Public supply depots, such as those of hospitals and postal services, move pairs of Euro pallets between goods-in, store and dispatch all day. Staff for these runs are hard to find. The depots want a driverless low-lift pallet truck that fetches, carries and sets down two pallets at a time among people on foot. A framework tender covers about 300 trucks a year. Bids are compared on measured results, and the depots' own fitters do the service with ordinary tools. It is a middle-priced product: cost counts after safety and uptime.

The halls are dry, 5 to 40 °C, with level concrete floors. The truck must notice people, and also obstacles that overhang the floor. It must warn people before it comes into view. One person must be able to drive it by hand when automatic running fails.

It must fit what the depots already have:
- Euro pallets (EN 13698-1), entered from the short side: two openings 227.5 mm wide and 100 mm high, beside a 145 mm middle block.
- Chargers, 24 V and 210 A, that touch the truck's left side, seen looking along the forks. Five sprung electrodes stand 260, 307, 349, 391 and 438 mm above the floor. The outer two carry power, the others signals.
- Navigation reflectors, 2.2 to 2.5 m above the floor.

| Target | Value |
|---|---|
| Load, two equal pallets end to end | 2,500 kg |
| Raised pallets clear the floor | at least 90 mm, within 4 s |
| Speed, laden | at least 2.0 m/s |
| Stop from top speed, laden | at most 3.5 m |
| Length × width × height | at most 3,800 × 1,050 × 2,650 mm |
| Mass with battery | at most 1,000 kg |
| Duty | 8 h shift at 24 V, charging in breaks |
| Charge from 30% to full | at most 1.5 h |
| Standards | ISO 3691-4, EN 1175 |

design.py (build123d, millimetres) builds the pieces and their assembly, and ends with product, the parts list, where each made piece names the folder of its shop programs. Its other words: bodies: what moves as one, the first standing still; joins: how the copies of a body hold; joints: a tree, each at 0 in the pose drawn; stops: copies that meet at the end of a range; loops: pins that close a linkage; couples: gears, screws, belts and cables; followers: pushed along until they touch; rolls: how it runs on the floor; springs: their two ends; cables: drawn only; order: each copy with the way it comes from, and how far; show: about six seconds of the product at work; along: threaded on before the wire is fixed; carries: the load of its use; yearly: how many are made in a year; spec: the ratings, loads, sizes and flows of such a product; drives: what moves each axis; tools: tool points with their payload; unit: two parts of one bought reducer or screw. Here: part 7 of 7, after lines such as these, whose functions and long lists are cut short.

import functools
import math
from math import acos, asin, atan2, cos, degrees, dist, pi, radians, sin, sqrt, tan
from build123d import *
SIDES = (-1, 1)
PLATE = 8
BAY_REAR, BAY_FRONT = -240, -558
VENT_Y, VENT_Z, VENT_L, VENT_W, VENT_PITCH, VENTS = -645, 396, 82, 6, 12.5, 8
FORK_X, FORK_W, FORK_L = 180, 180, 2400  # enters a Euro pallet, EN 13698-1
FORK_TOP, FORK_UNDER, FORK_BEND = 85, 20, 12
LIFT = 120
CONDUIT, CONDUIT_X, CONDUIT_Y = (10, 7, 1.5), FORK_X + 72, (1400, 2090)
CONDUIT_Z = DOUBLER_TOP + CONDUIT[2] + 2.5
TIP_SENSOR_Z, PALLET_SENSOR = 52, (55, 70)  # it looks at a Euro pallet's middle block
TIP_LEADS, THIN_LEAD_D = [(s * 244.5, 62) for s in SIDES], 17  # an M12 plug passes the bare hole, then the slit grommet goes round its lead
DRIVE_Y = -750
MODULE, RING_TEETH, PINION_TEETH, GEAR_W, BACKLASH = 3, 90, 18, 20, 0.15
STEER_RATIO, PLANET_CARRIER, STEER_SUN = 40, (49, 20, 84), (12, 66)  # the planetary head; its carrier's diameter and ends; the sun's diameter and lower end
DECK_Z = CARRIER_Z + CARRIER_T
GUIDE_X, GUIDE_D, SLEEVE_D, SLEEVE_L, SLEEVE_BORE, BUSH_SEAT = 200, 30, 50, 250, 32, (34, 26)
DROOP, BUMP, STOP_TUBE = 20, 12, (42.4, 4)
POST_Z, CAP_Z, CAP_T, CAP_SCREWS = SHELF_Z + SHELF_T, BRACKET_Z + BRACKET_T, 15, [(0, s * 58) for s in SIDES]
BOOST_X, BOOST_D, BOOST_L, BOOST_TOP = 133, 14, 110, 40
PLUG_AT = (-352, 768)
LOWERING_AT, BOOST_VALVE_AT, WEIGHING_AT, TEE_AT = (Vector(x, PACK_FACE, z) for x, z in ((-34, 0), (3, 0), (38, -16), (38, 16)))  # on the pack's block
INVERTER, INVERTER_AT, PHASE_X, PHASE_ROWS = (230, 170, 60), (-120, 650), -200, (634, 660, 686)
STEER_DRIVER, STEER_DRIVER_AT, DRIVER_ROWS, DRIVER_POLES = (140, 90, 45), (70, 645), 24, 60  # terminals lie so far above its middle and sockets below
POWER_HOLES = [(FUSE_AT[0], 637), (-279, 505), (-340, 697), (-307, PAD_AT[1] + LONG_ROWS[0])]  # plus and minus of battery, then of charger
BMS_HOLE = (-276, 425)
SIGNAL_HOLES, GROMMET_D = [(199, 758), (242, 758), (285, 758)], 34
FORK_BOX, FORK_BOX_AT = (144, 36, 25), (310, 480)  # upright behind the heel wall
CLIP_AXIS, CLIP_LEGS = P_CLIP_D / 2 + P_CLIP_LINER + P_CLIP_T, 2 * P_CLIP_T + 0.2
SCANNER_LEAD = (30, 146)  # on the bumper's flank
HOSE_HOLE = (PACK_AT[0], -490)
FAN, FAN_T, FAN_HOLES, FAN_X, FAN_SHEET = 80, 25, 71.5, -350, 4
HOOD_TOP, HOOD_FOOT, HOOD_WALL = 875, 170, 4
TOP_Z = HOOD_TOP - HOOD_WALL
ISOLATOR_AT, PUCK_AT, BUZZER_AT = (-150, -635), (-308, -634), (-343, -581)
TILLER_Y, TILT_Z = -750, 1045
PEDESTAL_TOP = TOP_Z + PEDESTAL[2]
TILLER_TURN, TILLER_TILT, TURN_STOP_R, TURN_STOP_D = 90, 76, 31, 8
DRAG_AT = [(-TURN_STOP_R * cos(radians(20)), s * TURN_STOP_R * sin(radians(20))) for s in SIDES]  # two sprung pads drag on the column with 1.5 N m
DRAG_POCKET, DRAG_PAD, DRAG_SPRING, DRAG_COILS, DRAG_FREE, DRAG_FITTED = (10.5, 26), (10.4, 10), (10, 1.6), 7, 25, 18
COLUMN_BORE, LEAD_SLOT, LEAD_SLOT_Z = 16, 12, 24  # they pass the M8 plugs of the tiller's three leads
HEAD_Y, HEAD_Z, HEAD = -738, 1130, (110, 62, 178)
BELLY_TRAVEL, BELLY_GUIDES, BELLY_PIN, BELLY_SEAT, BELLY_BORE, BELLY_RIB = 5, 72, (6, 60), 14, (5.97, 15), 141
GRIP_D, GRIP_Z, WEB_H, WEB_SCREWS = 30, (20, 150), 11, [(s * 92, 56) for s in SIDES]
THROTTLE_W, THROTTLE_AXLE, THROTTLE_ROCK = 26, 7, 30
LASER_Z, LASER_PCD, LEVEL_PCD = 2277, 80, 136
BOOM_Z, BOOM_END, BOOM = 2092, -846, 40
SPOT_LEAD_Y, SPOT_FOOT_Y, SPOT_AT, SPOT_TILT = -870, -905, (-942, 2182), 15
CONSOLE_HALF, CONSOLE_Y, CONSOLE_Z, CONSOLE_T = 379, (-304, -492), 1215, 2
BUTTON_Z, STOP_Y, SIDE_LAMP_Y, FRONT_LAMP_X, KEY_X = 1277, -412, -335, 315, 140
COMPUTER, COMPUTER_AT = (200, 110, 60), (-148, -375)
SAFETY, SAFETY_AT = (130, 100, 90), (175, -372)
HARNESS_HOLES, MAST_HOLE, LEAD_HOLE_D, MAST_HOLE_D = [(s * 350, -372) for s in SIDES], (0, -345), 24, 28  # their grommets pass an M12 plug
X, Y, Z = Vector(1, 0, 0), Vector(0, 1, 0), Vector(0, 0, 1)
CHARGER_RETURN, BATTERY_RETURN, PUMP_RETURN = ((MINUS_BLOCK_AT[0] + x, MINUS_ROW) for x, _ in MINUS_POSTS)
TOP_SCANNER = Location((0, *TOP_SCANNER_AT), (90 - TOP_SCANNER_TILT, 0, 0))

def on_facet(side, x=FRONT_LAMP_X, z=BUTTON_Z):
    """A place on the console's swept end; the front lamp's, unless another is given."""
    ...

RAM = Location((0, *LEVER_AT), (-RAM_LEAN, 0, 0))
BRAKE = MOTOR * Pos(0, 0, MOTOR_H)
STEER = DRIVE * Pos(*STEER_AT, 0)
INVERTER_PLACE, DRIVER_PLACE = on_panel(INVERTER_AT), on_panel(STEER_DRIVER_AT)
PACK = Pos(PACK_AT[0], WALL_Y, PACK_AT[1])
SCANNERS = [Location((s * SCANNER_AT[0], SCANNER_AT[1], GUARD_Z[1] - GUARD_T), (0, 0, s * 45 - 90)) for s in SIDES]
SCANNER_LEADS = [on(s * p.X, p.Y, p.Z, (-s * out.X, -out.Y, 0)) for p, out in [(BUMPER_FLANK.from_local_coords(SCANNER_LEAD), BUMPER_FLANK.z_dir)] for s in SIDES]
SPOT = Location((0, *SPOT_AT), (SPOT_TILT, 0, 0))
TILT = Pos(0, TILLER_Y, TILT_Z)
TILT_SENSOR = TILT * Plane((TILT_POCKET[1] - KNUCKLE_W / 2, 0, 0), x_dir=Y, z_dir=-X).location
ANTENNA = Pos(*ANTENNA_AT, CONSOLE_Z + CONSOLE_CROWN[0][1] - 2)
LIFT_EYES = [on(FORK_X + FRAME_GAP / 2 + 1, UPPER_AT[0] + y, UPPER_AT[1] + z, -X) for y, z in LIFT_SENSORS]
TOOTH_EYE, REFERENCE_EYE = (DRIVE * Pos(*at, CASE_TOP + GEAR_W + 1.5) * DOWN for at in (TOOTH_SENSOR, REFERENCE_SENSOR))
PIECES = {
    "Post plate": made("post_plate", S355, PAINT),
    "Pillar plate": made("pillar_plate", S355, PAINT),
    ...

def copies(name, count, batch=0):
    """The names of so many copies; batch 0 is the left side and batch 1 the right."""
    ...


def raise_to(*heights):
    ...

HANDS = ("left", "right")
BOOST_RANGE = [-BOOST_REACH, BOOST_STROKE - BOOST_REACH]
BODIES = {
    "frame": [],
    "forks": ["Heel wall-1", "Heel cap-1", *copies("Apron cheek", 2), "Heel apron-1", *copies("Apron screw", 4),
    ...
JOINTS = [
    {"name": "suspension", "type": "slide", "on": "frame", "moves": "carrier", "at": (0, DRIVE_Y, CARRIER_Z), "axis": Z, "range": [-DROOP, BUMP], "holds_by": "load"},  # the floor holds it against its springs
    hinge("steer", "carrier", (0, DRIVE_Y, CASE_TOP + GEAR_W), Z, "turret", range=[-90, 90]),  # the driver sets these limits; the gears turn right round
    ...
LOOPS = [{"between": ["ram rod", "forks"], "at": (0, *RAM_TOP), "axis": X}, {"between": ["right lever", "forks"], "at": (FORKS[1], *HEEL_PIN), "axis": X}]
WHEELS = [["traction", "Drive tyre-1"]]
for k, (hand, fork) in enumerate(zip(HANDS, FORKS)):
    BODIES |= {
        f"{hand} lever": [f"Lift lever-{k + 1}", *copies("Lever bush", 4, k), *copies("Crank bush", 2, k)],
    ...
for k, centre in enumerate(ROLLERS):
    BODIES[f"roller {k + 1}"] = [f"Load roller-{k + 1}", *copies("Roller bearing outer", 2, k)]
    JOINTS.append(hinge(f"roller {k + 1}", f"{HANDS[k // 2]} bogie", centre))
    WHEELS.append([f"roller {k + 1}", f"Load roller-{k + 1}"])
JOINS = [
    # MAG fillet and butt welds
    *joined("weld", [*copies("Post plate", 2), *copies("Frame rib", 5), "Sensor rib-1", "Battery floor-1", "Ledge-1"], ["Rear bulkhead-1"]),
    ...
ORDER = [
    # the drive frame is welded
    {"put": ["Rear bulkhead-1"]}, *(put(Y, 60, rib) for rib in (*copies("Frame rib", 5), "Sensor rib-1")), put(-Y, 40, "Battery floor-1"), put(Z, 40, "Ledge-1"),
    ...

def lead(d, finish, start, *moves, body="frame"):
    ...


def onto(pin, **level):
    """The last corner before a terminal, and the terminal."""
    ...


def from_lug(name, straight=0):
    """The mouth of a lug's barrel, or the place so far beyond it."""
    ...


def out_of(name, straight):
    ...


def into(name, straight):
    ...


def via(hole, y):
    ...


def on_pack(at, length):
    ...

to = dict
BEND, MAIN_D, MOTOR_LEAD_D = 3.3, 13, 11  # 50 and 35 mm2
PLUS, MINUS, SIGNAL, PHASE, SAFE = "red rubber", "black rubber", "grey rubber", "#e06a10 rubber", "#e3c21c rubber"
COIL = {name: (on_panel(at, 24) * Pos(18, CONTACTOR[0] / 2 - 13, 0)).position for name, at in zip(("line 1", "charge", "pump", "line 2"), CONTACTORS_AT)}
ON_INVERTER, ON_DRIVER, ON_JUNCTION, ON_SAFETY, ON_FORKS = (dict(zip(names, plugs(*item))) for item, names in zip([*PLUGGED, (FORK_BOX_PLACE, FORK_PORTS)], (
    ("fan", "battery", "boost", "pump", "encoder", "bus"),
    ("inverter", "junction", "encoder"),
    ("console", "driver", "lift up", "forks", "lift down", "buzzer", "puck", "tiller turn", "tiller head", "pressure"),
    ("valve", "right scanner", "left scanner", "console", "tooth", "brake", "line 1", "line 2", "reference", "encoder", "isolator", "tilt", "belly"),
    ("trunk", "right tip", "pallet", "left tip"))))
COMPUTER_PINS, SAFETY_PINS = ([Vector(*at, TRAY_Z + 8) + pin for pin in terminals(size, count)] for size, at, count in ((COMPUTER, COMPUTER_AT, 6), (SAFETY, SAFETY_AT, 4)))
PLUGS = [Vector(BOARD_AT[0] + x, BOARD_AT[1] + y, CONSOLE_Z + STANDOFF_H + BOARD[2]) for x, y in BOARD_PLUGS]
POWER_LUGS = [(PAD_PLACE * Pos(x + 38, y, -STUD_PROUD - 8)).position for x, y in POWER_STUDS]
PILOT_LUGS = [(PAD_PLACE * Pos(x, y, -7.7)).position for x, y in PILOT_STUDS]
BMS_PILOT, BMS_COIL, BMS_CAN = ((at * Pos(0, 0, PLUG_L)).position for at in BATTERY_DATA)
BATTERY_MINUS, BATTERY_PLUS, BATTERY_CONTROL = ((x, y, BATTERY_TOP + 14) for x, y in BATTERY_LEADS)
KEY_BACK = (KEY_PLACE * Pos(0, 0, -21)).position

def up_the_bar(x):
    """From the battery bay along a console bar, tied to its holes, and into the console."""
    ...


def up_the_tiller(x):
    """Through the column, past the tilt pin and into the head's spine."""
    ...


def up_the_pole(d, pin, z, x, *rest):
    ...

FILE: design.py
# Cables and their ways
# Brake, coils, valves, fan, encoders and scanners come with their leads, which end in keyed M12 plugs; the tiller's three and the spotlight's end in M8 plugs.
#   Each lead is threaded plug first, or laid in from the side. Leads are tied every 300; the ties are not drawn
# Rail B+, 24 V: battery, plug, 50 mm2 of 125 C, slow 300 A fuse; from there by busbars through two 400 A line contactors in series. It feeds the traction inverter (120 A, 350 A peak), by a 40 A fuse
#   the steering driver (17 A, 50 A peak; 6 mm2), and by a 160 A fuse and the pump contactor the pump motor (120 A; 35 mm2): 257 A together, 520 A for seconds.
#   B- returns by the minus busbar, where each cable has a screw of its own.
# Charging, 24 V 210 A, from 30% in an hour: contact plates, their M10 studs, charge contactor, fuse, plug, battery; 50 mm2.
# The battery's BMS reads the three pilot contacts and itself feeds the charge contactor's coil (0.5 A), only while the truck is docked and the cells allow it.
#   Its CAN lead goes to the inverter's second port: the truck has the state of charge and the warnings, and does not drive while it charges.
# Control rail, 24 V 10 A, fused in the battery: the plug's auxiliary contacts, key switch, computer; from there to display, interface board, safety controller and module,
#   and by the left harness, with CAN, to the junction box and both drivers. The key, or pulling the plug, leaves all of it dead.
# Safety controller: both stop buttons and the key's mode contacts; the right harness links it to its module on the bulkhead.
# Safety module, inputs: both corner scanners, isolator, tiller tilt sensor, the belly switch's two NC contacts, travel encoder (speed), tooth sensor and reference sensor (steering angle).
#   After switch-on the wheel is steered over the reference edge, which zeroes the tooth count, before the brake is lifted; each later pass checks the count.
#   Outputs, each by a lead of its own: the coil of each line contactor (0.5 A, its mirror contact read back), the spring brake (1 A) and the lowering valve (1 A, at the computer's request).
#   Any stop thus takes B+ from all three motors at two places, lets the brake fall in and shuts the lowering valve, whatever the drivers do.
#   The belly button is such a stop, unless the encoder shows the truck moving away from the operator.
# Traction inverter: motor (three phases, 35 mm2), the travel encoder's second output, boost valve (0.8 A), fan, and the pump contactor's coil (0.5 A).
# Steering driver: steering motor and its absolute encoder.
# Junction box: radio puck, buzzer, tiller encoder, tiller head (keypad, throttles, the belly switch's NO contact), pressure sensor, both lift sensors, and the fork box with the pallet and tip sensors.
# Computer: navigation laser, top scanner, spotlight, display, antenna. Interface board: four amber lamps.
CABLES = [
    lead(MAIN_D, MINUS, BATTERY_MINUS, to(z=PLUG_AT[1]), to(x=-364), to(y=-470)),
    lead(MAIN_D, PLUS, BATTERY_PLUS, to(z=PLUG_AT[1]), to(x=-270, y=-425), to(x=-340), to(y=-470)),
    lead(MAIN_D, PLUS, (-340, -488, PLUG_AT[1] - 13), to(z=735), via(POWER_HOLES[0], -488), *onto(from_lug("battery +"), z=POWER_HOLES[0][1])),
    lead(MAIN_D, MINUS, (-364, -488, PLUG_AT[1] - 13), to(z=620), via(POWER_HOLES[1], -488), *onto(from_lug("battery -"), z=POWER_HOLES[1][1])),
    # charging
    lead(MAIN_D, PLUS, POWER_LUGS[1], to(y=-505), to(x=POWER_HOLES[2][0], z=460), via(POWER_HOLES[2], -505), *onto(from_lug("charger +"), z=POWER_HOLES[2][1])),
    lead(MAIN_D, MINUS, POWER_LUGS[0], to(y=-497), via(POWER_HOLES[3], -497), to(y=from_lug("charger -").Y), to(z=400), *into("charger -", 80)),
    *(lead(3, SIGNAL, lug, to(x=-400), *onto(BMS_PILOT + Z * (3 * k - 3), y=-470)) for k, lug in enumerate(PILOT_LUGS)),
    lead(4, SIGNAL, BMS_COIL, to(y=-490), via(BMS_HOLE, -490) - X * 5, to(y=-675), to(z=824), to(x=COIL["charge"].X, y=COIL["charge"].Y), COIL["charge"]),
    lead(5, SIGNAL, BMS_CAN, to(y=-490), via(BMS_HOLE, -490) + X * 5, to(y=-685), to(z=640), *onto(ON_INVERTER["battery"], y=-685)),
    # the control rail
    lead(6, PLUS, BATTERY_CONTROL, to(z=PLUG_AT[1]), to(x=-240, y=-485), to(x=PLUG_AT[0] + 28)),
    lead(6, PLUS, (-355, -520, PLUG_AT[1] + 13), to(z=805), to(y=-290, z=775), *up_the_bar(-355)[1:], to(z=1245), to(x=-270, y=-447), to(x=20), to(x=60, z=BUTTON_Z - 3), *onto(KEY_BACK - X * 6 - Z * 3, y=-447)),
    lead(5, PLUS, KEY_BACK + Z * 6, to(y=-450), to(x=40), to(x=-90, z=1268), to(y=COMPUTER_AT[1] - COMPUTER[1] / 2)),
    lead(7, MINUS, ON_JUNCTION["console"], to(y=-655), via(SIGNAL_HOLES[0], -655), to(y=-290), *up_the_bar(-345), to(z=1262), to(x=-235)),
    # the stop circuit
    lead(7, SAFE, ON_SAFETY["console"], to(y=-665), via(SIGNAL_HOLES[1], -665), to(y=-420), to(y=-290, z=735), *up_the_bar(HARNESS_HOLES[1][0]), to(z=1246), to(x=227)),
    *(lead(4, SAFE, ON_SAFETY[name], to(y=y), to(x=x, z=722), to(y=COIL[name].Y, z=775), to(z=z), *onto(COIL[name], z=z)) for name, x, y, z in (("line 1", 164, -660, 832), ("line 2", 158, -652, 826))),
    lead(5, SAFE, ON_SAFETY["valve"], to(y=-660), (275, -765, 570), *onto(on_pack(LOWERING_AT, 50), y=-765)),
    lead(5, SAFE, ON_SAFETY["brake"], to(y=-690), "carrier", (BRAKE * Rot(0, 0, 75) * Pos(74, 0, 28)).position),
    lead(5, SAFE, ON_SAFETY["encoder"], to(y=-715), "carrier", (110, DRIVE_Y, 687), to(x=30)),
    lead(4, SAFE, ON_SAFETY["tooth"], to(y=-684), to(x=85, z=570), (40, -645, 480), "carrier", *onto((TOOTH_EYE * Pos(0, 0, -62)).position, z=450)),
    lead(4, SAFE, ON_SAFETY["reference"], to(y=-665), to(x=165, y=-725), to(y=-835), (60, -862, 500), to(x=-40), "carrier", *onto((REFERENCE_EYE * Pos(0, 0, -62)).position, z=450)),
    lead(5, SAFE, ON_SAFETY["isolator"], to(y=-685), to(x=150, z=826), to(x=ISOLATOR_AT[0]), to(y=ISOLATOR_AT[1] - 20)),
    lead(3, SAFE, ON_SAFETY["tilt"], to(y=-735), to(y=TILLER_Y + 4, z=770), to(x=0), to(z=1023), "tiller column", to(y=TILLER_Y + 9, z=1039), to(z=1054), to(y=TILLER_Y + 3, z=1064),
         to(z=TILT_Z + LEAD_SLOT_Z + 10), *onto((TILT_SENSOR * Pos(0, -15, 5.5)).position, z=TILT_Z + LEAD_SLOT_Z + 10)),
    lead(3, SAFE, ON_SAFETY["belly"], to(y=-715), to(y=TILLER_Y - 2, z=805), *up_the_tiller(-2.5), to(z=HEAD_Z + HEAD[2] - 22)),
    *(lead(6, SAFE, ON_SAFETY[f"{hand} scanner"], *way, (s * 285, -800, 560), to(z=330), (s * 295, -882, 215), to(z=SCANNER_LEAD[1]), to(x=s * 325, y=-858),
           (hole * Pos(0, 0, -8)).position, (at * Pos(-48, s * 30, SCANNER_LEAD[1] - at.position.Z)).position)
      for s, hand, hole, at, way in zip(SIDES, HANDS, SCANNER_LEADS, SCANNERS, ([to(y=-800), to(x=100, y=-865), to(x=-100)], [to(y=-740)]))),
    # pump, boost valve and hoses; these are rated 250 bar
    lead(MOTOR_LEAD_D, PLUS, *out_of("pump feed", 22), (200, -715, 750), *into("pump +", 60)),
    lead(MOTOR_LEAD_D, MINUS, *out_of("pump -", 53), to(z=547), to(x=PUMP_RETURN[0]), to(z=470), *onto(from_lug("pump return"), z=470)),
    lead(5, SIGNAL, on_pack(BOOST_VALVE_AT, 50), to(y=-762), to(z=735), to(x=100, y=-705), to(x=ON_INVERTER["boost"].X + 40), *onto(ON_INVERTER["boost"], y=-705)),
    lead(14, MINUS, (PACK * Pos(0, 22, 0)).position, to(y=HOSE_HOLE[1]), to(z=70), to(x=0, y=-330, z=80), "ram", *((RAM * Pos(0, 46, z)).position for z in (-110, 82))),
    lead(9, MINUS, on_pack(TEE_AT + Z * 20, 20), to(z=612), *onto((BOOST_X, DRIVE_Y, CAP_Z + BOOST_TOP), z=612)),
    lead(9, MINUS, on_pack(TEE_AT, 40), to(y=-765), (310, -785, 600), (200, -850, 620), to(x=-BOOST_X), *onto((-BOOST_X, DRIVE_Y, CAP_Z + BOOST_TOP), z=620)),
    # traction and steering
    *(lead(MOTOR_LEAD_D, PHASE, *out_of(f"inverter {phase}", 15), "carrier", *onto(from_lug(f"motor {phase}"), z=z)) for phase, z in zip("UVW", PHASE_ROWS)),
    lead(5, SIGNAL, ON_INVERTER["encoder"], to(y=-695), "carrier", (-80, DRIVE_Y, 687), to(x=-30)),
    lead(8, PHASE, (DRIVER_PLACE * Pos(0, DRIVER_ROWS, STEER_DRIVER[2] + 8)).position, to(y=-700), to(x=126), "carrier", *onto(STEER.position + (14, -6, DECK_Z + 208), z=660)),
    lead(5, SIGNAL, ON_DRIVER["encoder"], to(y=-682), to(z=658), "carrier", *onto(STEER.position + (-6, -12, DECK_Z + 208), z=655)),
    lead(6, PLUS, *out_of("steering feed", 32), *into("driver +", 20)),
    lead(6, MINUS, *out_of("steering return", 10), (-110, -639, 612), to(x=from_lug("driver -", 21).X), *into("driver -", 21)),
    lead(5, SIGNAL, ON_INVERTER["bus"], to(y=-688), to(x=20, y=-668), *onto(ON_DRIVER["inverter"], y=-668)),
    # the pump's coil, and the fan
    lead(4, SIGNAL, ON_INVERTER["pump"], to(y=-680), to(z=820), to(x=COIL["pump"].X), *onto(COIL["pump"], z=820)),
    lead(4, SIGNAL, ON_INVERTER["fan"], to(y=-695), to(x=-368), to(z=560), *onto((FAN_X - 12, VENT_Y, VENT_Z + FAN / 2), z=470)),
    # from the junction box
    lead(6, SIGNAL, ON_JUNCTION["driver"], to(y=-675), to(x=ON_DRIVER["junction"].X, z=720), *onto(ON_DRIVER["junction"], y=-675)),
    lead(4, SIGNAL, ON_JUNCTION["buzzer"], to(y=-662), to(x=BUZZER_AT[0], z=833), to(y=BUZZER_AT[1]), to(z=TOP_Z - 22)),
    lead(4, MINUS, ON_JUNCTION["puck"], to(y=-672), to(x=PUCK_AT[0], z=839), to(y=PUCK_AT[1]), to(z=HOOD_TOP - 22)),
    lead(4, SIGNAL, ON_JUNCTION["tiller turn"], to(y=-715), (70, TILLER_Y, 849), to(x=24)),
    lead(4, SIGNAL, ON_JUNCTION["pressure"], to(y=-735), (340, -742, 700), (368, -730, 480), *onto(on_pack(WEIGHING_AT, 35), y=-744)),
    *(lead(4, SIGNAL, ON_JUNCTION[name], to(y=-650), (SIGNAL_HOLES[2][0] + s * 8, -650, SIGNAL_HOLES[2][1]), to(y=-190), *onto((at * Pos(0, 0, -62)).position, x=290))
      for s, name, at in zip(SIDES, ("lift up", "lift down"), LIFT_EYES)),
    # the forks
    lead(6, SIGNAL, ON_JUNCTION["forks"], to(y=-655), via(SIGNAL_HOLES[2], -655), to(y=-208), to(z=710), to(y=BAY_REAR + PLATE + CLIP_AXIS, z=660), to(z=420), "forks",
         to(y=-205, z=230), to(x=FORK_BOX_AT[0], y=-120, z=170), to(y=-PLATE - CLIP_AXIS, z=230), to(z=350), to(y=-90, z=395), *onto(ON_FORKS["trunk"], y=-90)),
    lead(4, SIGNAL, ON_FORKS["pallet"], to(y=-82), to(x=285, z=465), to(z=280), to(x=PALLET_SENSOR[0]), to(y=-90, z=230), to(z=PALLET_SENSOR[1]), to(y=-63), body="forks"),
    *(lead(4, SIGNAL, ON_FORKS[f"{hand} tip"], *way, to(x=x), to(z=z), to(y=100), (s * CONDUIT_X, 300, CONDUIT_Z), to(y=CONDUIT_Y[1] + 10), (s * FORK_X, 2280, TIP_SENSOR_Z), to(y=FORK_L - 64), body="forks")
      for s, hand, (x, z), way in zip(SIDES, HANDS, TIP_LEADS, ([to(y=-100), (295, -76, 262)], [to(y=-92)]))),
    # the tiller
    lead(4, MINUS, ON_JUNCTION["tiller head"], to(y=TILLER_Y - 2, z=815), *up_the_tiller(2), to(z=1230), to(y=HEAD_Y - HEAD[1] / 2)),
    lead(3, SIGNAL, (4, HEAD_Y, HEAD_Z + HEAD[2] - 22), to(z=1262), to(y=HEAD_Y - HEAD[1] / 2), body="tiller arm"),
    *(lead(3, SIGNAL, (s * (HEAD[0] / 2 - 5), HEAD_Y, HEAD_Z + GRIP_Z[1] - THROTTLE_AXLE), to(z=1250), to(x=s * 10), to(y=HEAD_Y - HEAD[1] / 2), body="tiller arm") for s in SIDES),
    # the console
    lead(3, MINUS, ANTENNA.position - Z * 22, to(z=1316), to(x=-300, y=COMPUTER_AT[1]), *onto(COMPUTER_PINS[0], z=1316)),
    lead(7, SIGNAL, COMPUTER_PINS[5], to(z=1342), *onto(SAFETY_PINS[0], z=1342)),
    lead(5, SAFE, (47 - CONSOLE_HALF, STOP_Y, BUTTON_Z), to(x=-290), (-260, -440, 1338), to(x=SAFETY_PINS[1].X), *onto(SAFETY_PINS[1], z=1338)),
    lead(5, SAFE, (CONSOLE_HALF - 47, STOP_Y, BUTTON_Z), to(x=227)),
    lead(4, SAFE, KEY_BACK + X * 6, to(y=SAFETY_AT[1] - SAFETY[1] / 2)),
    lead(5, SIGNAL, (-75, CONSOLE_Y[1] + 32, 1262), to(y=COMPUTER_AT[1] - COMPUTER[1] / 2)),
    lead(5, SIGNAL, (-61, PLUGS[0].Y, 1262), *onto(PLUGS[0], z=1262)),
    *(lead(4, SIGNAL, (on_facet(s) * Pos(0, 0, -22)).position, to(y=-445), to(x=s * 250, z=1250), to(x=plug.X), *onto(plug, z=1250)) for s, plug in zip(SIDES, PLUGS[1:])),
    *(lead(4, SIGNAL, (s * (CONSOLE_HALF - 22), SIDE_LAMP_Y, BUTTON_Z), to(x=s * 320), (s * 270, -313, 1250), to(x=plug.X), *onto(plug, z=1250)) for s, plug in zip(SIDES, PLUGS[3:])),
    # the pole
    up_the_pole(6, COMPUTER_PINS[2], 1366, -7, to(z=LASER_Z)),
    up_the_pole(5, COMPUTER_PINS[3], 1358, -1, to(z=BOOM_Z), to(y=-884), (TOP_SCANNER * Pos(-1, 52, 45)).position),
    up_the_pole(4, COMPUTER_PINS[4], 1351, 4.5, to(z=BOOM_Z), to(y=SPOT_LEAD_Y), to(z=2225), (SPOT * Pos(4.5, 17, 28)).position),
]

product = {
    "name": "Driverless pallet truck",
    "yearly": 300,

    "pieces": PIECES, "bodies": BODIES, "joins": JOINS, "joints": JOINTS, "loops": LOOPS, "order": ORDER, "cables": CABLES,
    "couples": [
        {"follows": "pinion", "drive": "steer", "ratio": -RING_TEETH / PINION_TEETH, "between": ["Steering pinion-1", "Ring gear-1"]},
        {"follows": "steering rotor", "drive": "pinion", "ratio": STEER_RATIO, "between": ["Steering rotor-1", "Steering shaft-1"], "unit": True},
        {"follows": "layshaft", "drive": "traction", "ratio": 5, "between": ["Gear layshaft-1", "Gear output-1"], "unit": True},
        {"follows": "rotor", "drive": "layshaft", "ratio": -4, "between": ["Gear input-1", "Gear layshaft-1"], "unit": True},
    ],
    "stops": [
        {"joint": "suspension", "at": -DROOP, "between": ["Guide bush-1", "Castor shelf-1"]}, {"joint": "suspension", "at": BUMP, "between": ["Guide bush-2", "Stop tube-1"]},
        *({"joint": "tiller turn", "at": s * TILLER_TURN, "between": ["Turn stop-1", "Pedestal-1"]} for s in SIDES),
        {"joint": "tiller tilt", "at": 0, "between": ["Tiller arm-1", "Tilt stop-1"]}, {"joint": "tiller tilt", "at": TILLER_TILT, "between": ["Tiller arm-1", "Tiller column-1"]},
        {"joint": "belly button", "at": BELLY_TRAVEL, "between": ["Belly button-1", "Front head shell-1"]},
        *({"joint": f"{hand} boost", "at": end, "between": [f"Boost plunger-{n}", f"Boost barrel-{n}"]} for n, hand in enumerate(HANDS, 1) for end in BOOST_RANGE),
    ],
    "followers": [{"joint": f"{hand} boost", "between": [f"Boost plunger-{n}", "Drive carrier-1"], "toward": -1} for n, hand in enumerate(HANDS, 1)],
    "springs": [
        *({"copy": f"Drive spring-{k + 1}", "from": ["carrier", (s * GUIDE_X, DRIVE_Y, DECK_Z)], "to": ["frame", (s * GUIDE_X, DRIVE_Y, CAP_Z)]} for k, s in enumerate(SIDES)),
        {"copy": "Tiller spring-1", "from": ["tiller column", TILT.position + (13, 23, 0)], "to": ["tiller arm", TILT.position + (41, 35.5, 64.5)]},
        *({"copy": f"Drag spring-{k + 1}", **{end: ["frame", (x, TILLER_Y + y, PEDESTAL_TOP - DRAG_POCKET[1] + z)] for end, z in (("from", 0), ("to", DRAG_FITTED))}} for k, (x, y) in enumerate(DRAG_AT)),
    ],
    "rolls": {"along": -Y, "wheels": WHEELS, "driven_by": "traction"},
    "drives": [
        {"joint": "traction", "by": ["Traction stator-1", "Traction rotor-1"], "rated": 160, "peak": 600, "speed": 1008, "brake": True, "with": "steer"},  # 2.2 m/s
        {"joint": "steer", "by": ["Steering motor-1", "Steering rotor-1"], "rated": 200, "peak": 300, "speed": 90},  # 1.27 N m at 3,000 rpm, by 40:1 and 5:1 at 85%: 216 N m
        {"joint": "lift", "by": ["Ram barrel-1", "Ram rod-1"], "rated": 39000, "peak": 41000, "speed": 45, "brake": True},  # 200 bar, relief 210; with friction 2,500 kg take 174 and 110% 189; the check valve holds
    ],
    "tools": [{"on": "Fork-1", "at": (0, FORK_L / 2, FORK_TOP), "payload_kg": 2500}],  # the load's centre, midway between the forks
    "carries": [{"on": copies("Fork", 2), "newtons": 24500}],  # the rollers take 80%; the heel's posts and ribs take the moment at the forks' root
    "show": [
        {"move": {"traction": -300}, "seconds": 1.2},
        *raise_to(*(LIFT * k / 4 for k in (1, 2, 3, 4))),
        {"move": {"traction": 0}, "seconds": 1.2},
        {"move": {"steer": 90, "tiller tilt": 50, "tiller turn": 45}, "seconds": 0.9},
        {"move": {"steer": 0, "tiller tilt": 0, "tiller turn": 0}, "seconds": 0.9},
        *raise_to(*(LIFT * k / 4 for k in (3, 2, 1, 0))),
    ],
    "spec": {
        "grams": 900000,
        "size": [944, 3430, 2387], "volts": 24, "run_hours": 8,
    },
}
